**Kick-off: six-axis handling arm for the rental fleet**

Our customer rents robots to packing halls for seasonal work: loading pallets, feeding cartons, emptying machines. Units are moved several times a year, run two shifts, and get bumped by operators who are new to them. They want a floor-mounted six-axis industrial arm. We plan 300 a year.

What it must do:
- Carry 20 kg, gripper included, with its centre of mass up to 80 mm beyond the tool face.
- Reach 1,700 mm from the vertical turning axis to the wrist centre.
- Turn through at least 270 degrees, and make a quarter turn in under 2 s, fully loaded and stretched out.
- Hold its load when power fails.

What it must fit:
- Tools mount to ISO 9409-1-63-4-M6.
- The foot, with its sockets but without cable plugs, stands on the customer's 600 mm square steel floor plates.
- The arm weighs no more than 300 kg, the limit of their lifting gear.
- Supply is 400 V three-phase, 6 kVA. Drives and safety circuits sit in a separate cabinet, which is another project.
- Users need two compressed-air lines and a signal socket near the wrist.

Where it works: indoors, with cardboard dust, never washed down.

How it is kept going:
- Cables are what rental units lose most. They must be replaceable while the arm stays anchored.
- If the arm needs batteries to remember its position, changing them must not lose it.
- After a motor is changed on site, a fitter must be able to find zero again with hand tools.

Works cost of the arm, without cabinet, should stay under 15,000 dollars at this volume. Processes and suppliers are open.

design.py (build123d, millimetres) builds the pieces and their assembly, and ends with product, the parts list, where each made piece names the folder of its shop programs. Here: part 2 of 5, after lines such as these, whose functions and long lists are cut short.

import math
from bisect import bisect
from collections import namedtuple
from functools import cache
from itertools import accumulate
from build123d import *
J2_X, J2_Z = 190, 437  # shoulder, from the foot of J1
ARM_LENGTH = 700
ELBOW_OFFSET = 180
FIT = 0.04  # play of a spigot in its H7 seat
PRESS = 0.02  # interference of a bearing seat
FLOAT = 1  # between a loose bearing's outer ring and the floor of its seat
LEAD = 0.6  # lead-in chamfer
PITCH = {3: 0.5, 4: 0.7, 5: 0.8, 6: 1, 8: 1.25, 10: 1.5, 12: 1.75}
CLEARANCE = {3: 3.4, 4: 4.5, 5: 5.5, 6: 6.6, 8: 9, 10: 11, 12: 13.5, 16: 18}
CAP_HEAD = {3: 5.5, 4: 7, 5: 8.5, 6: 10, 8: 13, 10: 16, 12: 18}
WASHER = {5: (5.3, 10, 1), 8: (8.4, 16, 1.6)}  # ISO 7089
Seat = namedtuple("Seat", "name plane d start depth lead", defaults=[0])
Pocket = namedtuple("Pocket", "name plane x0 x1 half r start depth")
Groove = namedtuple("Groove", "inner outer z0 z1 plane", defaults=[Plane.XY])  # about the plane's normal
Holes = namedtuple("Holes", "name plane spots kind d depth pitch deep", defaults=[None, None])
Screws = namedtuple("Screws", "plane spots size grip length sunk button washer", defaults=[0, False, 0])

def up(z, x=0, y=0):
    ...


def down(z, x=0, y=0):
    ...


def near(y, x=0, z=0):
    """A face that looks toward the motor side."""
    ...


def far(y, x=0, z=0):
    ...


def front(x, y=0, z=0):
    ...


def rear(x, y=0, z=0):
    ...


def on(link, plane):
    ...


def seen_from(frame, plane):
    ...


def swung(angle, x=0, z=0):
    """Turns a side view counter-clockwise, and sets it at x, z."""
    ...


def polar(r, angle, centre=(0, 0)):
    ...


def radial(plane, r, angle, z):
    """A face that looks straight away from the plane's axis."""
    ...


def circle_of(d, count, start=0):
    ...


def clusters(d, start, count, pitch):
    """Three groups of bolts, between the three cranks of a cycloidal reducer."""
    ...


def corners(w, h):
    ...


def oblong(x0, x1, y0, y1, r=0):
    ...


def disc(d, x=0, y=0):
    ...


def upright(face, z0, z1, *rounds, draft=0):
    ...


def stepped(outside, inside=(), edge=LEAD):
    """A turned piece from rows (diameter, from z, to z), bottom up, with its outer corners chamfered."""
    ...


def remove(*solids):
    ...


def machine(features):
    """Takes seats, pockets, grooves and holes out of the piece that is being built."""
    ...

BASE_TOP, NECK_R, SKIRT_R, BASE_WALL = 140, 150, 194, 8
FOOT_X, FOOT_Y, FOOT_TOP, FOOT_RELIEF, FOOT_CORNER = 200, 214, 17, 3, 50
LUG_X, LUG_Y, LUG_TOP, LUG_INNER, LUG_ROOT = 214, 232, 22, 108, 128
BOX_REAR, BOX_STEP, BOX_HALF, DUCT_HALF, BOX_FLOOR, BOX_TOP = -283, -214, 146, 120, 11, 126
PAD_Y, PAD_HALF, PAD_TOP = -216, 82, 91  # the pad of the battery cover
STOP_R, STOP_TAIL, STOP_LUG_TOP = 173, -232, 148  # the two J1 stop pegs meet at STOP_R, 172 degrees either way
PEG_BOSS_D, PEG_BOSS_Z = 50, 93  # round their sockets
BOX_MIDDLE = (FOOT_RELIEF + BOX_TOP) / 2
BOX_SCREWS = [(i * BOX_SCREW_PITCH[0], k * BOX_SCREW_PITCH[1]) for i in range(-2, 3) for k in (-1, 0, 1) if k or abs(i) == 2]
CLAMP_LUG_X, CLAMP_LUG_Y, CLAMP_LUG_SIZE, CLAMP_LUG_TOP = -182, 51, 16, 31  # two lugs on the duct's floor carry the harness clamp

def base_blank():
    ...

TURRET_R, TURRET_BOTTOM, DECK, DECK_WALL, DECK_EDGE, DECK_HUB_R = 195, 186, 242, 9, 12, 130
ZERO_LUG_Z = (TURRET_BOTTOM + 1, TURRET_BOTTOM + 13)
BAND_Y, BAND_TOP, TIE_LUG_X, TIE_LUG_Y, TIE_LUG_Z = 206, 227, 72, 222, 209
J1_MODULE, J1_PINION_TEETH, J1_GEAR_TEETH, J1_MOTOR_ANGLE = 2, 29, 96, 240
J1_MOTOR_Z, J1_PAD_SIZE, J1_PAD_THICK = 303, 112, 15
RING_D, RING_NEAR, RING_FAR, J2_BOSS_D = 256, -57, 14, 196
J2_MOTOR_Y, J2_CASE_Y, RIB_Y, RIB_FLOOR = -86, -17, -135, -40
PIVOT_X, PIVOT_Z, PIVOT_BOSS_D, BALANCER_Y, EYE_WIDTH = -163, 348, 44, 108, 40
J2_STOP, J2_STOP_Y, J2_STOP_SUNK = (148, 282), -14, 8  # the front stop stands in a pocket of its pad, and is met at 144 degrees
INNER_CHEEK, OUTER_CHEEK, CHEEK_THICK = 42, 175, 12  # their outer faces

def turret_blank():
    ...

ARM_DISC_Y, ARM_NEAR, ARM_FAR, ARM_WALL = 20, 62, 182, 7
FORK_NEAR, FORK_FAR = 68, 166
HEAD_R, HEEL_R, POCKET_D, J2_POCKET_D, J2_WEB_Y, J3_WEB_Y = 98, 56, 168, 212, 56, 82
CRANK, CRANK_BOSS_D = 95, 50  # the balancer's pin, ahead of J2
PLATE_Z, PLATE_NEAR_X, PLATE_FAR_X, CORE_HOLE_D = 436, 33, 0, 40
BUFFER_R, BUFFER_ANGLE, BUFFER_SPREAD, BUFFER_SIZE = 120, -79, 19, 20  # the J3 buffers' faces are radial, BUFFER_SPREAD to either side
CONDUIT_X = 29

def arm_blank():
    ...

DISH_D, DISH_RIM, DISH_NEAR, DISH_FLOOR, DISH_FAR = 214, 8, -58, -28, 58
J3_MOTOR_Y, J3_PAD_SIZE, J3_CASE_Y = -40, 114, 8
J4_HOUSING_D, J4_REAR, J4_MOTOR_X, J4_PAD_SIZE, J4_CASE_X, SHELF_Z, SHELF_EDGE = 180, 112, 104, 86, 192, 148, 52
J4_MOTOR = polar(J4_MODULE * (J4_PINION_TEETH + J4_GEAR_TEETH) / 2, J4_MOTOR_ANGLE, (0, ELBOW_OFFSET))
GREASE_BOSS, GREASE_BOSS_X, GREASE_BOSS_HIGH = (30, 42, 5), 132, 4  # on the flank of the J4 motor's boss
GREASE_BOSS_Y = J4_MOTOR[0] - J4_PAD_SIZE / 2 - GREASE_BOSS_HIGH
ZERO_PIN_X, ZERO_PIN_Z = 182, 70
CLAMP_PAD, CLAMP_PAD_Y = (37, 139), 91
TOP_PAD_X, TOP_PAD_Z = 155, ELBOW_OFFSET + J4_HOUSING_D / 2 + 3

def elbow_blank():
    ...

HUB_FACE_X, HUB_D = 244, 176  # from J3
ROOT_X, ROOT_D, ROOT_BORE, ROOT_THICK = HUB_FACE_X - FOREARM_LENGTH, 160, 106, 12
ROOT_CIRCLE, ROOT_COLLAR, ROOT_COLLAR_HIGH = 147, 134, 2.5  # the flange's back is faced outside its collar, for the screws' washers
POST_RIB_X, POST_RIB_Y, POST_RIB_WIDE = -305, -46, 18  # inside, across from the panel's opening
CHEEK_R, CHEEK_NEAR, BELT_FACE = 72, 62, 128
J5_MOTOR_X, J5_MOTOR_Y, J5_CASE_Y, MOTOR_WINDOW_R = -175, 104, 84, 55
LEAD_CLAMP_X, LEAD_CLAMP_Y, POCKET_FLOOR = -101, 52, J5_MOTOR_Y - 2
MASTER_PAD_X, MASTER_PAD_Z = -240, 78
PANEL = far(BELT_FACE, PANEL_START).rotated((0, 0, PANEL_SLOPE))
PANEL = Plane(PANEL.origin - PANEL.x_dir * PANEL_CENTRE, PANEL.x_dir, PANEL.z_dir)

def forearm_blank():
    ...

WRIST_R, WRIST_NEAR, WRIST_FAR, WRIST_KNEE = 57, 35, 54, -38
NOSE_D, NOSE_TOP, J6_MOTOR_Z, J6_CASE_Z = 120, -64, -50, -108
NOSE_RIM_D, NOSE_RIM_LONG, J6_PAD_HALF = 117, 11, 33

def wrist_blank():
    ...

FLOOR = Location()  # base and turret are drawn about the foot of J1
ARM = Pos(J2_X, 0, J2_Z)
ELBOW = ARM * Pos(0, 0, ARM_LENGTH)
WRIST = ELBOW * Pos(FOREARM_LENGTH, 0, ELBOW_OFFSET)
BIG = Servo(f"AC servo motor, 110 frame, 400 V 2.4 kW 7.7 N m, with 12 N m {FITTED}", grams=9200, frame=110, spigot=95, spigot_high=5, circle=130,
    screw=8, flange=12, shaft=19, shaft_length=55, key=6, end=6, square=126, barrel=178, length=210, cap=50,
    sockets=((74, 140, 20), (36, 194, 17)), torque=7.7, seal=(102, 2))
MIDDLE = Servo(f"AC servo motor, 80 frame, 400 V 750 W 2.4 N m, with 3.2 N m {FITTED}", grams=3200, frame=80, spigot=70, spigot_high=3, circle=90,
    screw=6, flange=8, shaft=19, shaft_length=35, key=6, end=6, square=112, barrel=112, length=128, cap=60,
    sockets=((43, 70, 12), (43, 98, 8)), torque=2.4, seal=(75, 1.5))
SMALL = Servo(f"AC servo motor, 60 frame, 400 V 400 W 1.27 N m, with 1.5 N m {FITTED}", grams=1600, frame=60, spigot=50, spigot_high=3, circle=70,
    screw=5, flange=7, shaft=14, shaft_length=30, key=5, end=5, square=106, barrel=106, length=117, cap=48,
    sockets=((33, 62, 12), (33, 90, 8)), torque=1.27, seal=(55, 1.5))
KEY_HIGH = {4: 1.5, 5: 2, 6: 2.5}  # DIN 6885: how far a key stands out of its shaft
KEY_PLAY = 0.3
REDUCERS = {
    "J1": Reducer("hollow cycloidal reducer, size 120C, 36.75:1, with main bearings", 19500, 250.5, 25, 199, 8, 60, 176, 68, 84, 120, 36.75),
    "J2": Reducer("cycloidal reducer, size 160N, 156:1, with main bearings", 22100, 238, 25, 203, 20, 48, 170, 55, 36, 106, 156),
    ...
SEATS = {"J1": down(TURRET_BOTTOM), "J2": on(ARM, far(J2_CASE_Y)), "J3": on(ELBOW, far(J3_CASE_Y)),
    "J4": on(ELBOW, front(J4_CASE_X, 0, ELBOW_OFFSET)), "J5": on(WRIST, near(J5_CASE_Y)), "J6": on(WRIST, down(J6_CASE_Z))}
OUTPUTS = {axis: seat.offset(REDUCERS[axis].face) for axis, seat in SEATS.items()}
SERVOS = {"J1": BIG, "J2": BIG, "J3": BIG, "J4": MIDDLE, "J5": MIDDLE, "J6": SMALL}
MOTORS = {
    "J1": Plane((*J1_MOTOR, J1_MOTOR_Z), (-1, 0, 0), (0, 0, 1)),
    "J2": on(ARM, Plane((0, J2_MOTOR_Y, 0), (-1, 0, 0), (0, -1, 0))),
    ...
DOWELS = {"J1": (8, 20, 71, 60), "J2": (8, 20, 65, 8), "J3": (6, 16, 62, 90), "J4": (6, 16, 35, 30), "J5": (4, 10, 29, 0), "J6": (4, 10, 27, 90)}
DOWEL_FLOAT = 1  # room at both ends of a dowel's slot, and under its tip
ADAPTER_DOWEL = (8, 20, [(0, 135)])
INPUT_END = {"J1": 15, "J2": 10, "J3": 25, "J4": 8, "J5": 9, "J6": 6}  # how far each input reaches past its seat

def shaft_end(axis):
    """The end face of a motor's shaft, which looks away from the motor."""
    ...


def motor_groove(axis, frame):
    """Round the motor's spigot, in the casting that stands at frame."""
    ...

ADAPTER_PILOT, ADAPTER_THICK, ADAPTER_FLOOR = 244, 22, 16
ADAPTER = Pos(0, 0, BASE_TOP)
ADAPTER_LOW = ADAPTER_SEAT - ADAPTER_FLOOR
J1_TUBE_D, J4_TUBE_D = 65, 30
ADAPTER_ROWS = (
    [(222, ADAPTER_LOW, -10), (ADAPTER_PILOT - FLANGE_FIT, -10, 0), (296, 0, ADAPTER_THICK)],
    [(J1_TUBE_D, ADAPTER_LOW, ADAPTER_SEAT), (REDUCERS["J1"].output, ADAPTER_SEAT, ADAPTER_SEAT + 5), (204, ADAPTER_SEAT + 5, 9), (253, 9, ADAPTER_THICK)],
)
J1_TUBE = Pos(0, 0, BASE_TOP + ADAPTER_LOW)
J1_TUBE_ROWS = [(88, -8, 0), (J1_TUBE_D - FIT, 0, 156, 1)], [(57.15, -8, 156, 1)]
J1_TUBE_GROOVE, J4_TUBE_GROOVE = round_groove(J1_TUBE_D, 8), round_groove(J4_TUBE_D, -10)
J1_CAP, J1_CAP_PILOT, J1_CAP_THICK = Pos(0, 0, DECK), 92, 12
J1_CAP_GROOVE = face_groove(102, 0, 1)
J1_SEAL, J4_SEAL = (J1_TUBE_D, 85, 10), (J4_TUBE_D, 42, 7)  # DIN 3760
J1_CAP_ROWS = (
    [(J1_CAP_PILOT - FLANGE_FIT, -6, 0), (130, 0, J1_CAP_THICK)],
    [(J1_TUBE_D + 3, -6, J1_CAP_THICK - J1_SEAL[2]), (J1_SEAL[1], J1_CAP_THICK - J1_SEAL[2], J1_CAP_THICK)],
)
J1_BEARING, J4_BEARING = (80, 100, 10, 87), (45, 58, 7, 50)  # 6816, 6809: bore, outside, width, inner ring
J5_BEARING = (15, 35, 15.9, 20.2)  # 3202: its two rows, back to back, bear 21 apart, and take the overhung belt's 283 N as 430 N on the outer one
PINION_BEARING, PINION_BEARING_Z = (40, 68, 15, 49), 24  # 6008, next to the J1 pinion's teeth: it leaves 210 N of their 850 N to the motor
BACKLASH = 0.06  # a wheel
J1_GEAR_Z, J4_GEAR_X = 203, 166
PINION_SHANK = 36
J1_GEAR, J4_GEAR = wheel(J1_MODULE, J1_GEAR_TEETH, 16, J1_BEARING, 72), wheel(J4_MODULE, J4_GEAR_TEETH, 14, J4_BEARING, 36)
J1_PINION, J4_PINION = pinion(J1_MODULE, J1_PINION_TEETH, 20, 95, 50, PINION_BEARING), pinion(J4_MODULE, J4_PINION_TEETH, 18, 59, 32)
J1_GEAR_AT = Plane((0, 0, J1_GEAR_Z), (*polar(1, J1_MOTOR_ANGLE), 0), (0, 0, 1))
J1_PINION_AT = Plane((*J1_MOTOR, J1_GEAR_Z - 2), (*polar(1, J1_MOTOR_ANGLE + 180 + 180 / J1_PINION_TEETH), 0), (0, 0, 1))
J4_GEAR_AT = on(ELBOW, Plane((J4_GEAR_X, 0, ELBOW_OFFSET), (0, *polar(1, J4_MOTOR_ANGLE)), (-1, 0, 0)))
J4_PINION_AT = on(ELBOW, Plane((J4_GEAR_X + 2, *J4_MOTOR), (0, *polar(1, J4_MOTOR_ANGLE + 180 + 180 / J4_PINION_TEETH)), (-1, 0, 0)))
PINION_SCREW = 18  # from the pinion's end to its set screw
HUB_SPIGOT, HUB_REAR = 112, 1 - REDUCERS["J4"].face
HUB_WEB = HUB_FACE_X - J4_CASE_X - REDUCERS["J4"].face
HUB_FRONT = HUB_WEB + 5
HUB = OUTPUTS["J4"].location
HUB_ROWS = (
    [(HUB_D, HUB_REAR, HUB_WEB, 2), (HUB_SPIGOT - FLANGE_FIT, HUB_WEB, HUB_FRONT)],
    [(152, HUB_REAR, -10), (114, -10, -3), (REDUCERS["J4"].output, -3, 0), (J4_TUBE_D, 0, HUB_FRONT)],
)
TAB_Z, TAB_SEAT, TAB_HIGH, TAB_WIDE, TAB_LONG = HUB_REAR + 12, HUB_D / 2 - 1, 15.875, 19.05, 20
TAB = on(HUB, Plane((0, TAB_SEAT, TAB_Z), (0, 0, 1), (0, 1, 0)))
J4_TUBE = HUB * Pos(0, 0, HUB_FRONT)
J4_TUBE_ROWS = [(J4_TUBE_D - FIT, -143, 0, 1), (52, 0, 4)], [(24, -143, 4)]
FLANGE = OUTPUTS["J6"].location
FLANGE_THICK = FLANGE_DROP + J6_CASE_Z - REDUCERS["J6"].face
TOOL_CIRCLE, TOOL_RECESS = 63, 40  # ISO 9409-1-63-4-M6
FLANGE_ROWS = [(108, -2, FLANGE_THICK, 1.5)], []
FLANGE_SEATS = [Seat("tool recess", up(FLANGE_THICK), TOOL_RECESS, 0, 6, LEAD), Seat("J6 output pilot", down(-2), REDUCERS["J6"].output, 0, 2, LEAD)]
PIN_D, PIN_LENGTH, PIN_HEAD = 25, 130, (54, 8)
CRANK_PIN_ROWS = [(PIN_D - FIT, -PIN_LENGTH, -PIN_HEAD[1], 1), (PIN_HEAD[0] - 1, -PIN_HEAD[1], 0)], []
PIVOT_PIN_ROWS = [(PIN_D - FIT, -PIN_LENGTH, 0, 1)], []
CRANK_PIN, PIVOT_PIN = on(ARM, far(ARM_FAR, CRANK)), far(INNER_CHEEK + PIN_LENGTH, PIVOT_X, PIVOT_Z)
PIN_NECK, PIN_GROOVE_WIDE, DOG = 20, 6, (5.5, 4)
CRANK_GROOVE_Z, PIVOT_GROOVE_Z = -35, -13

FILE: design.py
# The J1 pegs are solid, and pressed into their sockets. The drive's peak leaves them elastic; a crash at full speed (330 J) bends the base's
# by some 10 mm, and it is then drawn out by its thread and renewed.
PEG_D, PEG_SHANK, PEG_HEAD = 22, 45, (25, 30)
PEG_ROWS = [(PEG_D + 2 * PRESS, -PEG_SHANK, 0, 1), (PEG_HEAD[0], 0, PEG_HEAD[1])], []
ZERO_PIN_ROWS = [(22, 0, 10), (10, 10, 16)], [(CLEARANCE[5], 0, 16, 0.3)]
STOP_BAR, STOP_BAR_NOSE, STOP_BLOCK_SIZE = (88, 31.75, 19.05), 14, (46, 30, 30)
PEGS = [up(BOX_TOP + STOP_BAR[2], -STOP_R), down(TURRET_BOTTOM, STOP_R)]
J2_STOP_AT = far(J2_STOP_Y, *J2_STOP)

# J5 belt stage: HTD 5M, 15 wide
BELT_PITCH, BELT_WIDE, BELT_THICK, BELT_LINE = 5, 15, 1.7, 0.57
PULLEY_GROOVE = (3.2, 2.2, 0.5)  # HTD 5M groove: wide, deep, radius at the teeth's tips
MOTOR_TEETH, DRIVEN_TEETH = 32, 40
BELT_FLOOR, NUT_PLATE_FLOOR, BELT_ROOM_R, PULLEY_Y, PULLEY_FACE = 119, 112, 54, 124.5, 15.8
SHAFT_D, SHAFT_KEY, PULLEY_KEY_Z = 12, (4, 14), 27
WAVE_BORE, WAVE_KEY, WAVE_GAP = 14, (5, 14), 0.5  # an end washer draws each wave generator against a shoulder; the shaft stops short of it
SHAFT = on(WRIST, far(BELT_FLOOR - J5_BEARING[2]))
SHAFT_END, SHAFT_SHOULDER = (J5_CASE_Y - BELT_FLOOR + J5_BEARING[2] + z for z in (WAVE_GAP - INPUT_END["J5"], REDUCERS["J5"].pilot_length + 1))
SHAFT_ROWS = [(WAVE_BORE - FIT / 2, SHAFT_END, SHAFT_SHOULDER), (20, SHAFT_SHOULDER, 0, 0.3), (J5_BEARING[0] + PRESS / 2, 0, J5_BEARING[2] - 0.2),
    (SHAFT_D - FIT / 2, J5_BEARING[2] - 0.2, 37)], []

# The J6 input shaft lengthens the motor's; one bolt draws washer, wave generator and shaft onto the motor shaft's end.
J6_SHAFT = shaft_end("J6")
J6_SEAT_Z = J6_MOTOR_Z - SMALL.shaft_length - J6_CASE_Z
J6_SHOULDER, J6_SHAFT_END = J6_SEAT_Z - REDUCERS["J6"].pilot_length - 1, J6_SEAT_Z + INPUT_END["J6"] - WAVE_GAP
J6_SLEEVE_D, J6_SLEEVE = 26, SMALL.shaft_length - SMALL.spigot_high - 1
J6_SHAFT_ROWS = (
    [(J6_SLEEVE_D, -J6_SLEEVE, J6_SHOULDER), (WAVE_BORE - FIT / 2, J6_SHOULDER, J6_SHAFT_END)],
    [(SMALL.shaft, -J6_SLEEVE, 0), (CLEARANCE[SMALL.end], 0, J6_SHAFT_END, 0)],
)
END_WASHERS, END_WASHER_D = [SEATS[axis].offset(INPUT_END[axis]) for axis in ("J5", "J6")], 20


def pulley_d(teeth):
    return round(teeth * BELT_PITCH / math.pi - 2 * BELT_LINE, 2)


MOTOR_PULLEY, DRIVEN_PULLEY = on(WRIST, Plane((J5_MOTOR_X, PULLEY_Y, 0), (-1, 0, 0), (0, 1, 0))), on(WRIST, far(PULLEY_Y))
MOTOR_PULLEY_ROWS = [(32, -9, -1.5), (56, -1.5, 0, 0.3), (pulley_d(MOTOR_TEETH), 0, PULLEY_FACE, 0.3)], [(MIDDLE.shaft, -9, PULLEY_FACE)]
DRIVEN_PULLEY_ROWS = (
    [(19, BELT_FLOOR - PULLEY_Y, -1.5, 0.3), (69, -1.5, 0, 0.3), (pulley_d(DRIVEN_TEETH), 0, PULLEY_FACE, 0.3)],
    [(SHAFT_D, BELT_FLOOR - PULLEY_Y, PULLEY_FACE, 0.3)],
)
PULLEY_SCREW = 8

# ---------------------------------------------------------------- plates, covers and clamps
THIN, SHEET, THICK, BOX_PLATE_THICK, NUT_PLATE_THICK = 1.21, 1.9, 3.04, 4.76, 6.35
GASKET, SQUEEZED = 1.5, 1.2  # as cut, and under its cover
BOX_MOUTH = rear(BOX_REAR, 0, BOX_MIDDLE)  # its y points down
BOX_GASKET_AT, BOX_PLATE = BOX_MOUTH.offset((SQUEEZED - GASKET) / 2), BOX_MOUTH.offset(SQUEEZED)
BOX_PLATE_SIZE = (2 * BOX_HALF - 2, BOX_TOP - FOOT_RELIEF - 2)
POWER_SOCKET, SIGNAL_SOCKETS, AIR_PORTS = (98, 2), [(22, 16), (-42, 16)], [(-111, -28), (-111, 23)]
# The 5 V socket and the 24 V one are coded by guide pins and bushes in their corners, so that neither takes the other's plug either way up
CODING, CODING_PIN, CODING_BUSH = corners(14, 29), 3, 5
SIGNAL_PINS, BRAKE_PINS = CODING[:2], CODING[1:3]
POWER_HOUSING, SIGNAL_HOUSING, USER_HOUSING = (43, 93, 35, 65), (30, 62, 22, 38), (28, 28, 17, 17)  # flange and cut-out; the first is size 10B
BATTERY_COVER, BATTERY_COVER_SIZE = near(PAD_Y, 0, 46), (156, 85)
BOARD_SIZE, BOARD_HOLES, BOARD_THICK, STANDOFF = (110, 58), corners(102, 50), 1.6, (4.2, 8)
BOARD_CORNER, BOARD_PLUG_X, CELL_X, CELL_Y = 2, -44, -14, 10
HOLDER_PEGS = [(CELL_X + dx, y + dy) for y in (CELL_Y, -CELL_Y) for dx, dy in ((2.75, 6), (49.25, -6))]  # Keystone 2460
BOARD = Plane(BATTERY_COVER.origin + (0, STANDOFF[1] - SHEET, 0), (1, 0, 0), (0, 1, 0))
ARM_PLATES = [on(ARM, near(ARM_NEAR, PLATE_NEAR_X, PLATE_Z)), on(ARM, far(ARM_FAR, PLATE_FAR_X, PLATE_Z))]
USER_PANEL, USER_SOCKET, USER_PORTS = on(WRIST, PANEL), (-14, 0), [(17, -11.5), (17, 11.5)]
BELT_MOUTH = on(WRIST, far(BELT_FACE))
BELT_GASKET_AT, BELT_COVER = BELT_MOUTH.offset((SQUEEZED - GASKET) / 2), BELT_MOUTH.offset(SQUEEZED)
COVER_R, COVER_HIGH, COVER_ROOM, COVER_EDGE, COVER_SCREW_R = 70, 17.5, 15, 4, 61
WRIST_COVER = on(WRIST, near(WRIST_NEAR))
NUT_PLATE, NUT_PLATE_SIZE = on(WRIST, far(NUT_PLATE_FLOOR, J5_MOTOR_X)), 76
JACK_BLOCK, JACK_SIZE, JACK_HIGH = on(WRIST, far(NUT_PLATE_FLOOR, J5_MOTOR_X + 49)), (12.7, 30, 9.525), 4
CONDUIT_D, POWER, ENCODER, THIN_LEAD, AIR, EARTH_LEAD, BRAKE_PAIR = 24, 7, 5, 5, 4, 3, 3
CLAMP_X, CLAMP_Z = -24, 290
GRIP = 0.6  # by which a clamp is tighter than what it holds
TURRET_CLAMP = far(OUTER_CHEEK, CLAMP_X, CLAMP_Z)
ARM_CLAMP = on(ARM, far(ARM_FAR, CONDUIT_X, 144))
POST, POST_SIZE, POST_HIGH, POST_CAP = on(ARM, far(J3_WEB_Y, 0, ARM_LENGTH - 61)), (42, 20), 83, 16
ELBOW_CLAMP, ELBOW_CLAMP_HIGH = on(ELBOW, up(CLAMP_PAD[1] - 9, CLAMP_PAD[0], CLAMP_PAD_Y + POST_SIZE[1] / 2)), 44
CAPS, CAP_SPOTS, INSERT = [POST.offset(POST_HIGH), ELBOW_CLAMP.offset(ELBOW_CLAMP_HIGH)], [(-16, 0), (16, 0)], (4, 5, 8)  # insert: thread, hole, length
# A bracket before the J6 motor carries the wrist's clamp, so that J5 bends the J6 leads between two clamps
BRACKET, BRACKET_SCREW_X = on(WRIST, near(-J6_PAD_HALF, 0, J6_MOTOR_Z - 5.5)), 17
BRACKET_HALF, BRACKET_FOOT, BRACKET_HIGH, BRACKET_NOTCH, WRIST_CLAMP_Z = 22, 4.5, 39.5, (12, 5.5), 33.5
LEAD_CLAMPS = [on(WRIST, near(LEAD_CLAMP_Y, LEAD_CLAMP_X)), on(WRIST, Plane((J5_MOTOR_X - 69, POCKET_FLOOR, 0), (0, 0, 1), (0, -1, 0))),
    Plane(BRACKET.from_local_coords((0, WRIST_CLAMP_Z, THICK)), (0, 0, -1), BRACKET.z_dir)]  # J6 leads, J5 leads, J6 leads on the wrist
# The harness is clamped before and behind J1 and J4, so that it twists over some 400 mm, and no plug or fitting takes the pull
# Leads pass each holder along its x. A seat is (diameter, y).
HOLDER_SIZE, HOLDER_CAP, HOLDER_SUNK, HOLDER_SPOTS = (12, 36), 12, 5, [(0, -13), (0, 13)]
LEAD_POSTS, LEAD_POST_HIGH, LEAD_SEATS = [up(DECK, -80, -16), Plane((22, -80, DECK), (0, 1, 0), (0, 0, 1))], 56, [(POWER, 4), (ENCODER, -4)]  # J1, J2
BUNDLE_POSTS = [on(ELBOW, up(SHELF_Z, 78)), on(WRIST, far(POST_RIB_Y, POST_RIB_X))]  # before and behind J4
BUNDLE_POST_HIGH, BUNDLE_SEATS = ELBOW_OFFSET - SHELF_Z, [(3 * THIN_LEAD, 0)]
# The base's clamp is closed round the harness outside, and screwed to its lugs through the connector plate's opening.
BASE_CLAMP_SIZE, BASE_CAP_SIZE, BASE_CAP_SPOTS = (16, 124, 18), (16, 88, 16), [(0, -37), (0, 37)]
BASE_CLAMP = up(BOX_FLOOR + 2, CLAMP_LUG_X - BASE_CLAMP_SIZE[0] / 2)
BASE_CAP = BASE_CLAMP.offset(BASE_CLAMP_SIZE[2])
BASE_CLAMP_SEATS = [(CONDUIT_D, 17), (POWER, -2), (ENCODER, -10), (POWER, -18), (ENCODER, -26)]
LINER_PLAY, LINER_BARB = 0.4, 0.7
BUFFERS = [on(ARM * swung(BUFFER_ANGLE + way * BUFFER_SPREAD, 0, ARM_LENGTH), face(-way * BUFFER_SIZE, BUFFER_R, 50)) for face, way in ((up, 1), (down, -1))]

# Grease goes in at a nipple on the motor's side, passes through the reducer and an opening in its output, and comes out at a plug in the link beyond.
# That of J1 is reached through the battery hatch, and takes a drain hose. J5 and J6 are packed for life
DRAINS = {"J1": (51, 90, 8), "J2": (40, 300, 8), "J3": (30, 180, 8), "J4": (21, 202.5, 5)}  # the opening: radius, angle, diameter
J2_WEB, J3_WEB = J2_WEB_Y - J2_CASE_Y - REDUCERS["J2"].face, J3_WEB_Y - J3_CASE_Y - REDUCERS["J3"].face
NIPPLES = {"J1": up(DECK, *polar(82, 100)), "J2": on(ARM, near(J2_MOTOR_Y, 0, 72)), "J3": on(ELBOW, near(DISH_FLOOR, 0, 64)),
    "J4": on(ELBOW, near(GREASE_BOSS_Y, GREASE_BOSS_X, J4_MOTOR[1]))}
OUTLETS = {**{axis: on(OUTPUTS[axis].location, up(wall, *polar(*DRAINS[axis][:2]))) for axis, wall in (("J1", ADAPTER_FLOOR), ("J2", J2_WEB), ("J3", J3_WEB))},
    "J4": radial(OUTPUTS["J4"], HUB_D / 2, DRAINS["J4"][1], HUB_WEB / 2), "J4 gear room": radial(SEATS["J4"], J4_HOUSING_D / 2, 218, -32)}

# Mastering, in the pose as drawn: each joint has a reamed hole on either side of its seam, and a two-pin gauge enters both
ZERO_HOLE = (5, 7)  # diameter, depth
ZERO_HOLES = {  # angle, and (radius, z) on the reducer case's side and on the output's
    "J2": (180, (RING_D / 2, -23), (RING_D / 2, 61)), "J3": (180, (DISH_D / 2, -18), (HEAD_R, 72)), "J4": (0, (J4_HOUSING_D / 2, -10), (HUB_D / 2, 12)),
    "J5": (45, (CHEEK_R, -26), (WRIST_R, 39.5)), "J6": (288, (NOSE_RIM_D / 2, -6), (FLANGE_ROWS[0][0][0] / 2, 34))}
# The black zero mark of J6 stands under the first of the reducer's case screws, on the cheek's side.
J6_CIRCLE, ZERO_BLOCK_ANGLE, ZERO_BLOCK_SIZE, ZERO_BLOCK_OUT = 96, 270, (15, 19.05, 6.35), 2.6
ZERO_BLOCK = on(SEATS["J6"].location * Rot(0, 0, ZERO_BLOCK_ANGLE), up(REDUCERS["J6"].thick, J6_CIRCLE / 2 + ZERO_BLOCK_OUT))
J1_ZERO_X = -TURRET_R - 6  # at J1 one pin drops through the turret's lug and the stop bar into the base

# Base and lower arm have an earth screw, and the elbow two, on spots that are masked for painting
# A serrated washer under each terminal bites into the casting, and a conical spring washer under the head keeps the stack tight as it settles.
EARTHS = [rear(BOX_STEP - 10, DUCT_HALF, BOX_MIDDLE), on(ARM, Plane((-28, J3_WEB_Y, ARM_LENGTH - 66), (-1, 0, 0), (0, 1, 0))),
          *[on(ELBOW, Plane((90, y, SHELF_Z), (0, 1, 0), (0, 0, 1))) for y in (32, 44)]]
TERMINAL_THICK, TERMINAL_LONG = 0.8, 16
SERRATED, CONICAL = (5.3, 10, 0.6), (5.3, 11, 1.2)  # DIN 6798 A and DIN 6796: bore, outside, thickness when pressed flat
TERMINALS = [plane.offset(SERRATED[2]) for plane in EARTHS]

# ---------------------------------------------------------------- screws
# Cap screws are of class 12.9. Every screw, set screw and nut goes in with medium thread locker, but for the earth screws, which have lock washers.
# The aluminium castings are heat treated to T6; in and on them an M8 is drawn up to 22 kN, an M6 to 12 and an M5 to 8.
# The output screws of J4 and J5 and the forearm's screws bear on washers of 300 HV, on machined faces: 160 MPa under an M8, and 146 under an M5.
# Those of J5 grip with 770 N m.
CASE_BOLTS = {  # circle, size, length
    "J1": ([polar(116.5, -J1_MOTOR_ANGLE + 22.5 * (k + 1.5)) for k in range(14)], 10, 40),  # two places are left out under the pinion
    "J2": (circle_of(222, 24, 7.5), 8, 45), "J3": (circle_of(177, 16), 8, 35), "J4": (circle_of(135, 8, 7.5), 6, 30),
    "J5": (circle_of(125, 12, 15), 6, 25), "J6": (circle_of(J6_CIRCLE, 10, ZERO_BLOCK_ANGLE), 5, 20)}
WRIST_WEB = J5_CASE_Y - REDUCERS["J5"].face - WRIST_NEAR
SCREWS = {
    **{f"{axis} case screw": Screws(SEATS[axis], spots[1:] if axis == "J6" else spots, size, REDUCERS[axis].thick, length)
        for axis, (spots, size, length) in CASE_BOLTS.items()},
    "Zero block screw": Screws(SEATS["J6"], CASE_BOLTS["J6"][0][:1], 5, REDUCERS["J6"].thick + ZERO_BLOCK_SIZE[2], 25),
    **{f"{axis} motor screw": Screws(MOTORS[axis], circle_of(m.circle, 4, 45), m.screw, m.flange, {8: 25, 6: 20, 5: 16}[m.screw]) for axis,
        m in SERVOS.items() if axis != "J5"},
    "J5 motor screw": Screws(MOTORS["J5"].offset(J5_MOTOR_Y - NUT_PLATE_FLOOR), circle_of(MIDDLE.circle, 4, 45), 6,
        MIDDLE.flange + NUT_PLATE_FLOOR - J5_MOTOR_Y, 22),
    "J1 output screw": Screws(OUTPUTS["J1"], clusters(142, 0, 3, 24), 12, ADAPTER_FLOOR, 35),
    "J2 output screw": Screws(OUTPUTS["J2"], clusters(130, -52, 3, 18), 12, J2_WEB, 35),
    "J3 output screw": Screws(OUTPUTS["J3"], clusters(136, 30, 5, 12.5) + clusters(104, 30, 2, 18), 8, J3_WEB, 30),
    "J4 output screw": Screws(OUTPUTS["J4"], circle_of(70, 6), 8, HUB_FRONT + WASHER[8][2], 35, washer=WASHER[8][2]),
    "J5 output screw": Screws(OUTPUTS["J5"], circle_of(58, 8, 22.5), 8, WRIST_WEB - 10 + WASHER[8][2], 20, 10, washer=WASHER[8][2]),
    "J6 output screw": Screws(OUTPUTS["J6"], circle_of(54, 8, 22.5), 5, FLANGE_THICK - 7, 16, 7),
    **{f"{axis} input screw": Screws(shaft_end(axis), [(0, 0)], SERVOS[axis].end,
        INPUT_END[axis] + washer - seen_from(SEATS[axis].location, shaft_end(axis)).origin.Z, length)
        for axis, washer, length in (("J2", 0, 35), ("J3", 0, 30), ("J6", THICK, 45))},
    "J5 input screw": Screws(on(SHAFT.location, down(SHAFT_END)), [(0, 0)], 5, WAVE_GAP + THICK, 12),
    "Adapter screw": Screws(up(BASE_TOP), circle_of(270, 16, 11.25), 10, ADAPTER_THICK, 35),
    "J1 tube screw": Screws(down(BASE_TOP + ADAPTER_LOW), circle_of(77, 4, 45), 5, 8, 16),
    "J1 cap screw": Screws(up(DECK), circle_of(116, 4, 25), 6, J1_CAP_THICK, 20),
    "J1 gear screw": Screws(J1_GEAR_AT, circle_of(102, 6), 6, J1_GEAR.face - 6.5, 18, 6.5),
    "J4 gear screw": Screws(J4_GEAR_AT, circle_of(59, 6), 4, J4_GEAR.face - 5, 16, 5),
    "J4 tube screw": Screws(Plane(J4_TUBE), circle_of(42, 3, 30), 4, 4, 12),
    "Forearm screw": Screws(Plane(HUB).offset(HUB_WEB), circle_of(ROOT_CIRCLE, 16, 11.25), 5, ROOT_THICK + WASHER[5][2], 25, washer=WASHER[5][2]),
    "Tab screw": Screws(TAB, [(0, 0)], 4, 4, 10, TAB_HIGH - 4),
    "Zero pin screw": Screws(on(ELBOW, front(ZERO_PIN_X, 0, ZERO_PIN_Z)), [(0, 0)], 5, 16, 25),
    "Stop bar screw": Screws(up(BOX_TOP, STOP_TAIL), [(0, 0)], 8, STOP_BAR[2] - 9, 25, 9),
    "Stop block screw": Screws(J2_STOP_AT, [(-9.5, 0), (9.5, 0)], 10, STOP_BLOCK_SIZE[2] - 10, 35, 10),
    **{f"{link} earth screw": Screws(plane, [(0, 0)], 5, SERRATED[2] + TERMINAL_THICK + CONICAL[2], 10)
        for link, plane in zip(("Base", "Arm", "Elbow", "Link"), EARTHS)},
    "Box screw": Screws(BOX_MOUTH, BOX_SCREWS, 5, SQUEEZED + BOX_PLATE_THICK, 12, button=True),
    "Power socket screw": Screws(BOX_PLATE.offset(BOX_PLATE_THICK), [(POWER_SOCKET[0] + x, POWER_SOCKET[1] + y) for x, y in corners(32, 83)], 4, 4, 8),
    "Signal socket screw": Screws(BOX_PLATE.offset(BOX_PLATE_THICK), [(x, y + dy) for x, y in SIGNAL_SOCKETS for dy in (-26, 26)], 3, 4, 8),
    "Battery cover screw": Screws(BATTERY_COVER, corners(144, 71), 5, SHEET, 10, button=True),
    "Board screw": Screws(BOARD, BOARD_HOLES, 3, BOARD_THICK, 6),
    "Near plate screw": Screws(ARM_PLATES[0], corners(52, 70), 3, THIN, 6, button=True),
    "Far plate screw": Screws(ARM_PLATES[1], corners(52, 70), 3, THIN, 6, button=True),
    "Panel screw": Screws(USER_PANEL, [(37, -32), (37, 32), (-37, -25), (-37, 25)], 3, THICK, 8, button=True),
    "User socket screw": Screws(USER_PANEL.offset(THICK), [(USER_SOCKET[0] + x, USER_SOCKET[1] + y) for x, y in corners(22, 22)[::2]], 3, 3, 6, button=True),

    "Belt cover screw": Screws(BELT_MOUTH, [(COVER_SCREW_R, 0), (J5_MOTOR_X - COVER_SCREW_R, 0), *[(J5_MOTOR_X / 2 + dx, y) for dx in (-74, 0, 74)
        for y in (-COVER_SCREW_R, COVER_SCREW_R)]], 4, SQUEEZED + COVER_HIGH - 6, 20, 6),
    "Wrist cover screw": Screws(WRIST_COVER, [(48, 0), (0, 48), (-48, 0)], 4, SHEET, 8, button=True),
    "Retainer screw": Screws(on(WRIST, far(BELT_FLOOR)), circle_of(46, 3), 3, THIN, 6, button=True),
    "Rim screw": Screws(MOTOR_PULLEY.offset(PULLEY_FACE), circle_of(33, 3, 60), 3, THIN, 6, button=True),
    "Jack block screw": Screws(JACK_BLOCK, [(0, -9.5), (0, 9.5)], 4, JACK_SIZE[2] - 4.5, 12, 4.5),
    "Turret clamp screw": Screws(TURRET_CLAMP, corners(88, 35), 5, 6, 16, 20),
    "Arm clamp screw": Screws(ARM_CLAMP, [(-18, 0), (18, 0)], 5, 6, 16, 20),
    "Post screw": Screws(POST, CAP_SPOTS, 4, POST_HIGH + POST_CAP - 10, 100, 10),
    "Elbow clamp screw": Screws(on(ELBOW, far(CLAMP_PAD_Y, *CLAMP_PAD)), [(-8, 0), (8, 0)], 4, POST_SIZE[1] - 7, 20, 7),
    "Elbow cap screw": Screws(CAPS[1], CAP_SPOTS, INSERT[0], POST_CAP - 10, 14, 10),
    **{f"{name} clamp screw": Screws(plane, HOLDER_SPOTS, 3, 4, length, 5)
        for name, plane, length in zip(("Lead", "Pocket", "Wrist"), LEAD_CLAMPS, (10, 10, 8))},
    "Bracket screw": Screws(BRACKET, [(-BRACKET_SCREW_X, 0), (BRACKET_SCREW_X, 0)], 4, THICK, 10, button=True),
    **{f"{axis} post screw": Screws(plane, HOLDER_SPOTS, 4, LEAD_POST_HIGH + HOLDER_CAP - HOLDER_SUNK, 70, HOLDER_SUNK)
        for axis, plane in zip(("J1", "J2"), LEAD_POSTS)},
    **{name: Screws(plane, HOLDER_SPOTS, 4, BUNDLE_POST_HIGH + HOLDER_CAP - HOLDER_SUNK, 45, HOLDER_SUNK)
        for name, plane in zip(("Bundle screw", "Forearm post screw"), BUNDLE_POSTS)},
    "Base clamp screw": Screws(rear(CLAMP_LUG_X, 0, BASE_CLAMP.origin.Z + BASE_CLAMP_SIZE[2] / 2), [(-CLAMP_LUG_Y, 0), (CLAMP_LUG_Y, 0)], 5,
        BASE_CLAMP_SIZE[0], 25),
    "Base cap screw": Screws(BASE_CAP, BASE_CAP_SPOTS, INSERT[0], BASE_CAP_SIZE[2] - 10, 14, 10),
}
# set screws: the plane is the tip, and looks outward; size, length, depth of metal above the tip
KEY_TOP = BIG.shaft / 2 + KEY_HIGH[BIG.key] - FIT / 4
SHAFT_KEY_TOP = SHAFT_D / 2 + KEY_HIGH[SHAFT_KEY[0]]
SET_SCREWS = {
    "J1 pinion screw": (on(J1_PINION_AT.location, front(KEY_TOP, 0, J1_PINION.rows[0][-1][2] - PINION_SCREW)), 6, 6, PINION_SHANK / 2 - KEY_TOP),
    "J4 pinion screw": (on(J4_PINION_AT.location, front(KEY_TOP, 0, J4_PINION.rows[0][-1][2] - PINION_SCREW)), 6, 6, PINION_SHANK / 2 - KEY_TOP),
    "Motor pulley screw": (on(MOTOR_PULLEY.location, front(KEY_TOP, 0, PULLEY_SCREW)), 4, 8, pulley_d(MOTOR_TEETH) / 2 - KEY_TOP),
    "Driven pulley screw": (on(DRIVEN_PULLEY.location, front(SHAFT_KEY_TOP, 0, PULLEY_SCREW)), 4, 16, pulley_d(DRIVEN_TEETH) / 2 - SHAFT_KEY_TOP),
    "Crank pin screw": (on(ARM, down(-PIN_NECK / 2, CRANK, ARM_FAR + CRANK_GROOVE_Z)), 8, 12, (CRANK_BOSS_D - PIN_NECK) / 2),
    "Pivot pin screw": (rear(PIVOT_X - PIN_NECK / 2, PIVOT_PIN.origin.Y + PIVOT_GROOVE_Z, PIVOT_Z), 8, 16, 24.5),
    "Jack screw": (on(WRIST, front(J5_MOTOR_X + NUT_PLATE_SIZE / 2, NUT_PLATE_FLOOR + JACK_HIGH)), 5, 20, 11 + JACK_SIZE[0] / 2),
}
DOG_POINTS = ("Crank pin screw", "Pivot pin screw")


def tapped(name, frame, through=0):
    """The threads that a set of screws goes into, in the piece that stands at frame; through is the wall that they pass."""
    s = SCREWS[name]
    return Holes(name, seen_from(frame, s.plane), s.spots, "tap through" if through else "tap", s.size,
        through or math.ceil(2 * (s.length - s.grip + 1.5 * PITCH[s.size])) / 2)


def passed(name, frame):
    """The clearance holes and counterbores of a set of screws, in the piece that stands at frame."""
    s = SCREWS[name]
    wall = s.grip - s.washer + s.sunk
    top = seen_from(frame, s.plane).offset(wall)
    return [Holes(name, top, s.spots, "drill", CLEARANCE[s.size], wall),
        *[Holes(name, top, s.spots, "flat", (WASHER[s.size][1] if s.washer else CAP_HEAD[s.size]) + 1, s.sunk)] * bool(s.sunk)]


def set_screw_hole(name, frame, past=1.0):
    tip, size, _, wall = SET_SCREWS[name]
    return Holes(name, seen_from(frame, tip).offset(wall), [(0, 0)], "tap through", size, wall + past)


def dowel_hole(axis, frame, wall):
    d, _, r, angle = DOWELS[axis]
    return Holes(f"{axis} dowel", seen_from(frame, OUTPUTS[axis]).offset(wall), [polar(r, angle)], "ream through", d, wall)


def dowel_slot(axis, frame):
    """It points at the axis, so that the pilot alone centres the link and the dowel only clocks it. Its width is held within 0.02"""
    d, length, r, angle = DOWELS[axis]
    face, half = on(OUTPUTS[axis].location * Rot(0, 0, angle), down(0, r)), (d + FIT) / 2
    return Pocket(f"{axis} dowel's slot", seen_from(frame, face), -half - DOWEL_FLOAT, half + DOWEL_FLOAT, half, half, 0, length / 2 + DOWEL_FLOAT)


def grease_port(name, plane, frame, wall):
    port = (name, seen_from(frame, plane), [(0, 0)])
    return Holes(*port, "tap", 8, 9.5, 1, wall) if wall > 11 else Holes(*port, "tap through", 8, wall, 1)


def inlet(axis, frame, wall):
    return grease_port(f"{axis} grease inlet", NIPPLES[axis], frame, wall)


def outlet(axis, frame, wall):
    return grease_port(f"{axis} grease outlet", OUTLETS[axis], frame, wall)


def zero_hole(axis, frame, output=False):
    angle, *sides = ZERO_HOLES[axis]
    r, z = sides[output]
    return Holes(f"{axis} zero hole", seen_from(frame, radial(SEATS[axis], r + 0.5, angle, z)), [(0, 0)], "ream flat", *ZERO_HOLE)


def from_below(h):
    """The same through holes, drilled from their other end."""
    return h._replace(plane=Plane(h.plane.origin - h.plane.z_dir * h.depth, h.plane.x_dir, -h.plane.z_dir), spots=[(x, -y) for x, y in h.spots])


def motor_seat(axis, frame):
    m = SERVOS[axis]
    return Seat(f"{axis} motor spigot", seen_from(frame, MOTORS[axis]), m.spigot, 0, m.spigot_high + 1, LEAD if m is BIG else LEAD / 2)


# ---------------------------------------------------------------- castings, machined
ANCHORS = [(sx * x, sy * y) for sx in (1, -1) for sy in (1, -1) for x, y in ((134, 208), (188, 160))]  # eight M16
BASE_SEATS = [Seat("adapter pilot", up(BASE_TOP), ADAPTER_PILOT, 0, 25, LEAD)]
BASE_HOLES = [
    Holes("anchors", up(LUG_TOP), ANCHORS, "drill", CLEARANCE[16], LUG_TOP), Holes("floor dowels", up(LUG_TOP), [(170, 196), (170, -196)],
        "ream through", 12, LUG_TOP),
    tapped("Adapter screw", FLOOR)._replace(deep=18),
    *[tapped(name, FLOOR) for name in ("Stop bar screw", "Box screw", "Battery cover screw", "Base earth screw", "Base clamp screw")],
    Holes("adapter dowel", up(BASE_TOP), ADAPTER_DOWEL[2], "ream flat", ADAPTER_DOWEL[0], ADAPTER_DOWEL[1] / 2),
    Holes("stop peg", up(BOX_TOP, -STOP_R), [(0, 0)], "ream through", PEG_D, BOX_TOP - PEG_BOSS_Z),
    Holes("J1 zero hole", up(BOX_TOP, J1_ZERO_X), [(0, 0)], "ream flat", *ZERO_HOLE)]


def make_base():
    with BuildPart() as base:
        add(base_blank())
        machine(BASE_SEATS + BASE_HOLES)
    return base.part


J1_ROOM = J1_GEAR_Z + J1_GEAR.face + 3 - TURRET_BOTTOM
J1_BORE = DECK - TURRET_BOTTOM
J1_BEARING_SEAT = J1_ROOM + J1_BEARING[2] + FLOAT  # the reducer locates each centre gear, so its bearing is the loose one
PINION_SEAT = J1_MOTOR_Z - J1_PINION_AT.origin.Z - PINION_BEARING_Z  # from the motor's flange; the bearing floats in it, since the motor locates the shaft
J2_WALL, J3_WALL = 24, 22  # between motor and gear room: the motor's screws end in it
TURRET_SEATS = {
    "below": [Seat("J1 reducer pilot", SEATS["J1"], REDUCERS["J1"].pilot, 0, J1_ROOM, LEAD), Seat("centre gear bearing", SEATS["J1"], J1_BEARING[1],
        J1_ROOM, J1_BEARING_SEAT, LEAD), Seat("seal cap pilot", SEATS["J1"], J1_CAP_PILOT, J1_BEARING_SEAT, J1_BORE)],
    "above": [motor_seat("J1", FLOOR), Seat("pinion bearing", MOTORS["J1"], PINION_BEARING[1], BIG.spigot_high + 1, PINION_SEAT + 2, LEAD),
        Seat("pinion room", MOTORS["J1"], 66, PINION_SEAT + 2, J1_MOTOR_Z - J1_GEAR_Z + 4)],
    "arm side": [Seat("J2 reducer flange", SEATS["J2"], 241, J2_CASE_Y - RING_FAR - 3, 0), Seat("J2 reducer pilot", SEATS["J2"], REDUCERS["J2"].pilot,
        0, 22, LEAD), Seat("J2 gear room", SEATS["J2"], 180, 22, J2_CASE_Y - J2_MOTOR_Y - J2_WALL)],
    "motor side": [Seat("J2 motor spigot", MOTORS["J2"], BIG.spigot, 0, J2_WALL, LEAD)],
}
CONDUIT_WINDOW = Pocket("conduit window", TURRET_CLAMP, -42, 22, *[CONDUIT_D / 2 + 2] * 2, 0, CHEEK_THICK)
STOP_POCKET = Pocket("stop block's pocket", J2_STOP_AT.offset(J2_STOP_SUNK), -STOP_BLOCK_SIZE[0] / 2 - 0.1, STOP_BLOCK_SIZE[0] / 2 + 0.1,
    *[STOP_BLOCK_SIZE[1] / 2 + 0.1] * 2, 0, J2_STOP_SUNK)
TURRET_HOLES = [
    tapped("J1 case screw", FLOOR), tapped("J1 motor screw", FLOOR, J1_PAD_THICK), tapped("J1 cap screw", FLOOR),
    Holes("stop peg", PEGS[1], [(0, 0)], "ream flat", PEG_D, PEG_SHANK + 1), tapped("J1 post screw", FLOOR), tapped("J2 post screw", FLOOR),
    Holes("J1 zero hole", down(ZERO_LUG_Z[0], J1_ZERO_X), [(0, 0)], "ream through", ZERO_HOLE[0], ZERO_LUG_Z[1] - ZERO_LUG_Z[0]), zero_hole("J2", FLOOR),
    tapped("J2 case screw", FLOOR)._replace(deep=J2_CASE_Y - RING_NEAR + 1), tapped("J2 motor screw", FLOOR), tapped("Stop block screw", FLOOR),
    tapped("Turret clamp screw", FLOOR, CHEEK_THICK),
    Holes("balancer pivot", PIVOT_PIN, [(0, 0)], "ream through", PIN_D, PIN_LENGTH), set_screw_hole("Pivot pin screw", FLOOR),
    *[Holes("transport brackets", face(y, 0, TIE_LUG_Z), [(-TIE_LUG_X, 0), (TIE_LUG_X, 0)], "tap", 12, 18) for face,
        y in ((near, -TIE_LUG_Y), (far, TIE_LUG_Y))],
    Holes("lifting lug", near(-30, J2_X, J2_Z), [polar(146, -19)], "drill", 10, 24), inlet("J1", FLOOR, 22), inlet("J2", FLOOR, J2_WALL + 1)]


def make_turret():
    with BuildPart() as turret:
        add(turret_blank())
        machine([*sum(TURRET_SEATS.values(), []), CONDUIT_WINDOW, STOP_POCKET, motor_groove("J1", FLOOR), motor_groove("J2", FLOOR), *TURRET_HOLES])
    return turret.part


ARM_SEATS = {
    "motor side": [Seat("room for the J2 reducer", near(ARM_DISC_Y), 208, 0, 13), Seat("J2 output pilot", near(ARM_DISC_Y), REDUCERS["J2"].output, 13,
        J2_CASE_Y + REDUCERS["J2"].face - ARM_DISC_Y, LEAD),
                   Seat("J3 output pilot", near(ARM_NEAR, 0, ARM_LENGTH), REDUCERS["J3"].output, 0, J3_CASE_Y + REDUCERS["J3"].face - ARM_NEAR, LEAD)],
    "outer side": [Seat("crank pin head", far(ARM_FAR, CRANK), PIN_HEAD[0], 0, PIN_HEAD[1])],
}
ARM_SLOTS = [dowel_slot("J2", ARM), dowel_slot("J3", ARM)]
ARM_HOLES = [
    *passed("J2 output screw", ARM), *passed("J3 output screw", ARM),
    Holes("crank pin", far(ARM_FAR - PIN_HEAD[1], CRANK), [(0, 0)], "ream flat", PIN_D, PIN_LENGTH - PIN_HEAD[1] + 3), set_screw_hole("Crank pin screw", ARM),
    tapped("Near plate screw", ARM, ARM_WALL), tapped("Far plate screw", ARM, ARM_WALL), tapped("Arm clamp screw", ARM, ARM_FAR - FORK_FAR),
    tapped("Post screw", ARM), tapped("Arm earth screw", ARM), outlet("J2", ARM, J2_WEB), outlet("J3", ARM, J3_WEB),
    zero_hole("J2", ARM, output=True), zero_hole("J3", ARM, output=True),
    *[Holes("J3 buffer", seen_from(ARM, face), [(0, 0)], "tap", 6, 11) for face in BUFFERS], Holes("lifting eye", far(ARM_FAR - 6, 0, ARM_LENGTH),
        [(108, -46)], "drill", 8, 20)]


def make_lower_arm():
    with BuildPart() as arm:
        add(arm_blank())
        machine([*sum(ARM_SEATS.values(), []), *ARM_SLOTS, *ARM_HOLES])
    return arm.part


J3_SEAT, J4_SEAT = seen_from(ELBOW, SEATS["J3"]), seen_from(ELBOW, SEATS["J4"])
J4_ROOM = J4_CASE_X - J4_GEAR_X + J4_GEAR.face + 3
J4_BEARING_SEAT = J4_ROOM + J4_BEARING[2] + FLOAT
ELBOW_SEATS = {
    "arm side": [Seat("J3 reducer flange", J3_SEAT, 194, J3_CASE_Y - DISH_FAR, 0), Seat("J3 reducer pilot", J3_SEAT, REDUCERS["J3"].pilot, 0, 15,
        LEAD), Seat("J3 gear room", J3_SEAT, 140, 15, J3_CASE_Y - J3_MOTOR_Y - J3_WALL)],
    "motor side": [Seat("J3 motor spigot", near(J3_MOTOR_Y), BIG.spigot, 0, J3_WALL, LEAD)],
    "front": [Seat("J4 reducer pilot", J4_SEAT, REDUCERS["J4"].pilot, 0, J4_ROOM, LEAD), Seat("centre gear bearing", J4_SEAT, J4_BEARING[1], J4_ROOM,
        J4_BEARING_SEAT, LEAD),
              Seat("bearing relief", J4_SEAT, 52, J4_BEARING_SEAT, J4_ROOM + 11), Seat("cable tube passage", J4_SEAT, J4_TUBE_D + 4,
              J4_ROOM + 11, J4_CASE_X - J4_REAR)],
    "rear": [motor_seat("J4", ELBOW), Seat("pinion room", seen_from(ELBOW, MOTORS["J4"]), 64, MIDDLE.spigot_high + 1, J4_GEAR_X + 5 - J4_MOTOR_X),
        Seat("cable tube seal", rear(J4_REAR, 0, ELBOW_OFFSET), J4_SEAL[1], 0, J4_SEAL[2], LEAD)],
}
ELBOW_HOLES = [
    *[tapped(name, ELBOW) for name in ("J3 case screw", "J4 case screw", "J4 motor screw", "Zero pin screw", "Bundle screw",
        "Elbow clamp screw", "Elbow earth screw", "Link earth screw")], tapped("J3 motor screw", ELBOW)._replace(deep=J3_WALL - 4.8),
    Holes("top pad", up(TOP_PAD_Z, TOP_PAD_X), [(0, 0)], "tap", 8, 12), inlet("J3", ELBOW, J3_MOTOR_Y + J3_WALL - DISH_FLOOR),
    inlet("J4", ELBOW, 12 + GREASE_BOSS_HIGH), outlet("J4 gear room", ELBOW, 36), zero_hole("J3", ELBOW), zero_hole("J4", ELBOW)]


def make_elbow_housing():
    with BuildPart() as elbow:
        add(elbow_blank())
        machine([*sum(ELBOW_SEATS.values(), []), motor_groove("J3", ELBOW), motor_groove("J4", ELBOW), *ELBOW_HOLES])
    return elbow.part


J5_SEAT, BELT_SIDE = near(J5_CASE_Y), far(BELT_FACE)
MOTOR_TRAVEL = 2  # each way, to tension the belt
FOREARM_SEATS = {
    "motor side": [Seat("J5 reducer flange", J5_SEAT, 152, CHEEK_NEAR - 1 - J5_CASE_Y, 0), Seat("J5 reducer pilot", J5_SEAT, REDUCERS["J5"].pilot,
        0, 17, LEAD),
                   Pocket("J5 motor seat", near(J5_MOTOR_Y), J5_MOTOR_X - 43, J5_MOTOR_X + 42.5, 41, 8, -2, 0)],
    "belt side": [Pocket("belt room", BELT_SIDE, J5_MOTOR_X - BELT_ROOM_R, BELT_ROOM_R, BELT_ROOM_R, BELT_ROOM_R, 0, BELT_FACE - BELT_FLOOR),
                  Pocket("nut plate seat", BELT_SIDE, J5_MOTOR_X - BELT_ROOM_R, -70, BELT_ROOM_R, BELT_ROOM_R, BELT_FACE - BELT_FLOOR,
                  BELT_FACE - NUT_PLATE_FLOOR),
                  Seat("motor spigot passage", far(NUT_PLATE_FLOOR, J5_MOTOR_X), MIDDLE.spigot + 2 * MOTOR_TRAVEL, 0, NUT_PLATE_FLOOR - J5_MOTOR_Y),
                  Seat("input bearing", far(BELT_FLOOR), J5_BEARING[1], 0, J5_BEARING[2], LEAD),
                  Seat("input shaft passage", far(BELT_FLOOR), 30, J5_BEARING[2], 19)],
    "root": [Seat("hub pilot", rear(ROOT_X), HUB_SPIGOT, 0, 7, LEAD)],
}
WASHER_SEAT = Groove(ROOT_COLLAR, ROOT_D + 2, ROOT_THICK, ROOT_THICK + 6, front(ROOT_X))
FOREARM_DOWEL = (5, 12, [polar(ROOT_CIRCLE / 2, 0)])
SLIDE_HOLES = Holes("J5 motor screws, with room to slide", far(NUT_PLATE_FLOOR, J5_MOTOR_X), circle_of(MIDDLE.circle, 4, 45), "drill",
    6 + 2 * MOTOR_TRAVEL, NUT_PLATE_FLOOR - J5_MOTOR_Y)
FOREARM_HOLES = [
    *[tapped(name, WRIST) for name in ("J5 case screw", "Belt cover screw", "Retainer screw", "Lead clamp screw", "Pocket clamp screw", "Panel screw",
        "Jack block screw", "Forearm post screw")], zero_hole("J5", WRIST),
    Holes("forearm screws", rear(ROOT_X), SCREWS["Forearm screw"].spots, "drill", CLEARANCE[5], ROOT_THICK),
    Holes("forearm dowel", rear(ROOT_X), FOREARM_DOWEL[2], "ream through", FOREARM_DOWEL[0], ROOT_THICK),
    *[Holes("mastering pad", face(z, MASTER_PAD_X), [(0, 0)], "tap", 6, 8) for face, z in ((up, MASTER_PAD_Z), (down, -MASTER_PAD_Z))]]


def make_forearm():
    with BuildPart() as forearm:
        add(forearm_blank())
        machine([*sum(FOREARM_SEATS.values(), []), WASHER_SEAT, SLIDE_HOLES, *FOREARM_HOLES])
    return forearm.part


WRIST_SEATS = {
    "cheek side": [Seat("J5 output pilot", far(WRIST_FAR), REDUCERS["J5"].output, 0, WRIST_FAR - WRIST_NEAR - WRIST_WEB, LEAD)],
    "nose": [Seat("J6 reducer pilot", down(J6_CASE_Z), REDUCERS["J6"].pilot, 0, 15, LEAD), Seat("wave generator room", down(J6_CASE_Z), 78, 15, 33),
        Seat("J6 motor pilot", down(J6_CASE_Z), SMALL.spigot, 33, J6_MOTOR_Z - J6_CASE_Z)],
    "motor side": [motor_seat("J6", WRIST)],
}
NOSE_RIM = Groove(NOSE_RIM_D, NOSE_D + 2, -NOSE_RIM_LONG, 0, down(J6_CASE_Z))
CHEEK_POCKETS = [Pocket("pocket in the cheek", far(WRIST_FAR, x, -72), -15, 15, 11, 4, WRIST_FAR - NOSE_D / 2, 4) for x in (-19, 19)]
WRIST_HOLES = [*passed("J5 output screw", WRIST), dowel_hole("J5", WRIST, WRIST_WEB), zero_hole("J5", WRIST, output=True), zero_hole("J6", WRIST),
    *[tapped(name, WRIST) for name in ("Wrist cover screw", "J6 case screw", "Zero block screw", "J6 motor screw", "Bracket screw")]]


def make_wrist_body():
    with BuildPart() as wrist:
        add(wrist_blank())
        machine([*sum(WRIST_SEATS.values(), []), NOSE_RIM, *CHEEK_POCKETS, motor_groove("J6", WRIST), *WRIST_HOLES])
    return wrist.part


# ---------------------------------------------------------------- turned pieces
ADAPTER_SLOT = dowel_slot("J1", ADAPTER)
ADAPTER_HOLES = [*passed("Adapter screw", ADAPTER), *passed("J1 output screw", ADAPTER),
    tapped("J1 tube screw", ADAPTER), outlet("J1", ADAPTER, ADAPTER_FLOOR),
    Holes("adapter dowel", up(ADAPTER_THICK), ADAPTER_DOWEL[2], "ream through", ADAPTER_DOWEL[0], ADAPTER_THICK)]
J1_TUBE_HOLES, J4_TUBE_HOLES, J1_CAP_HOLES = passed("J1 tube screw", J1_TUBE), passed("J4 tube screw", J4_TUBE), [from_below(*passed("J1 cap screw", J1_CAP))]
HUB_HOLES = [*passed("J4 output screw", HUB), dowel_hole("J4", HUB, HUB_FRONT), tapped("J4 tube screw", HUB), tapped("Forearm screw", HUB),
             Holes("forearm dowel", up(HUB_WEB), FOREARM_DOWEL[2], "ream", FOREARM_DOWEL[0], FOREARM_DOWEL[1] / 2), tapped("Tab screw", HUB, TAB_SEAT - 76),
             outlet("J4", HUB, HUB_D / 2 - DRAINS["J4"][0] + 0.5), zero_hole("J4", HUB, output=True),
             Holes("grease way", down(0), [polar(DRAINS["J4"][0], -DRAINS["J4"][1])], "blind", DRAINS["J4"][2], HUB_WEB / 2)]
FLANGE_SLOT = dowel_slot("J6", FLANGE)
FLANGE_HOLES = [*passed("J6 output screw", FLANGE), Holes("tool screws", up(FLANGE_THICK), circle_of(TOOL_CIRCLE, 4, 45), "tap", 6, 9),
    Holes("tool dowel", up(FLANGE_THICK), [(TOOL_CIRCLE / 2, 0)], "ream", 6, 7), zero_hole("J6", FLANGE, output=True)]
CRANK_PIN_THREAD = Holes("puller thread", up(0), [(0, 0)], "tap", 8, 14, 1)  # closed by a plug
PEG_THREAD = Holes("puller thread", up(PEG_HEAD[1]), [(0, 0)], "tap", 8, 12)
CRANK_PIN_GROOVE, PIVOT_PIN_GROOVE = (Groove(PIN_NECK, PIN_D + 1, z - PIN_GROOVE_WIDE / 2, z + PIN_GROOVE_WIDE / 2) for z in (CRANK_GROOVE_Z, PIVOT_GROOVE_Z))
PIVOT_PIN_HOLES = [Holes("puller thread", face(z), [(0, 0)], "tap", 10, 15) for face, z in ((up, 0), (down, -PIN_LENGTH))]


def turned(rows, features=()):
    with BuildPart() as piece:
        add(stepped(*rows))
        machine(features)
    return piece.part


def make_j1_adapter():
    return turned(ADAPTER_ROWS, [ADAPTER_SLOT, *ADAPTER_HOLES])

def make_j1_cable_tube():
    return turned(J1_TUBE_ROWS, [J1_TUBE_GROOVE, *J1_TUBE_HOLES])


def make_j1_seal_cap():
    return turned(J1_CAP_ROWS, [J1_CAP_GROOVE, *J1_CAP_HOLES])


def make_j4_cable_tube():
    return turned(J4_TUBE_ROWS, [J4_TUBE_GROOVE, *J4_TUBE_HOLES])


def make_tool_flange():
    return turned(FLANGE_ROWS, [*FLANGE_SEATS, FLANGE_SLOT, *FLANGE_HOLES])


def make_crank_pin():
    return turned(CRANK_PIN_ROWS, [CRANK_PIN_GROOVE, CRANK_PIN_THREAD])


def make_pivot_pin():
    return turned(PIVOT_PIN_ROWS, [PIVOT_PIN_GROOVE, *PIVOT_PIN_HOLES])


def make_stop_peg():
    return turned(PEG_ROWS, [PEG_THREAD])


def make_zero_pin():
    return turned(ZERO_PIN_ROWS)


def make_j4_hub():
    with BuildPart() as hub:
        add(stepped(*HUB_ROWS))
        with Locations((0, TAB_SEAT, HUB_REAR)):  # flat for the zero tab
            Box(60, 5, TAB_Z - HUB_REAR + TAB_LONG / 2, align=(Align.CENTER, Align.MIN, Align.MIN), mode=Mode.SUBTRACT)
        machine(HUB_HOLES)
    return hub.part


def keyway(shaft, key, z0, z1):
    return upright(oblong(0, shaft / 2 + KEY_HIGH[key] + KEY_PLAY, -key / 2, key / 2), z0, z1)


def involute_outline(module, teeth):
    """Teeth of 20 degrees, the first one centred on +x."""
    pitch, root, tip = (module * (teeth / 2 + k) for k in (0, -1.25, 1))
    base = pitch * math.cos(math.radians(20))
    roll = lambda r: math.tan(math.acos(base / r)) - math.acos(base / r)
    half = lambda r: math.degrees((math.pi * module / 2 - BACKLASH) / (2 * pitch) + roll(pitch) - roll(r))
    low = max(base, pitch - module)
    foot = half(low) + math.degrees(0.25 * module / root)
    edges = []
    for k in range(teeth):
        a = 360 * k / teeth
        for way in (-1, 1):
            edges.append(Edge.make_three_point_arc(*[polar(r, a + way * half(r)) for r in (low, pitch, tip)]))
            edges.append(Edge.make_line(polar(low, a + way * half(low)), polar(root, a + way * foot)))
        edges.append(Edge.make_line(polar(tip, a - half(tip)), polar(tip, a + half(tip))))
        edges.append(Edge.make_line(polar(root, a + foot), polar(root, a + 360 / teeth - foot)))
    return Face(Wire(edges))


def gear_rows(gear):
    """The blank; the rim keeps its corners for the teeth."""
    (rim, *hub), bore = gear.rows
    return [(*rim, 0), *hub], bore


def spur(gear, holes, keyed=False):
    (rim, *hub), bore = gear.rows
    with BuildPart() as piece:
        add(stepped([(gear.module * (gear.teeth - 3), 0, gear.face, 0), *hub], bore))
        add(upright(involute_outline(gear.module, gear.teeth) - disc(gear.module * (gear.teeth - 4)), 0, gear.face))
        if keyed:
            remove(keyway(BIG.shaft, BIG.key, *bore[-1][1:]))
        machine(holes)
    return piece.part
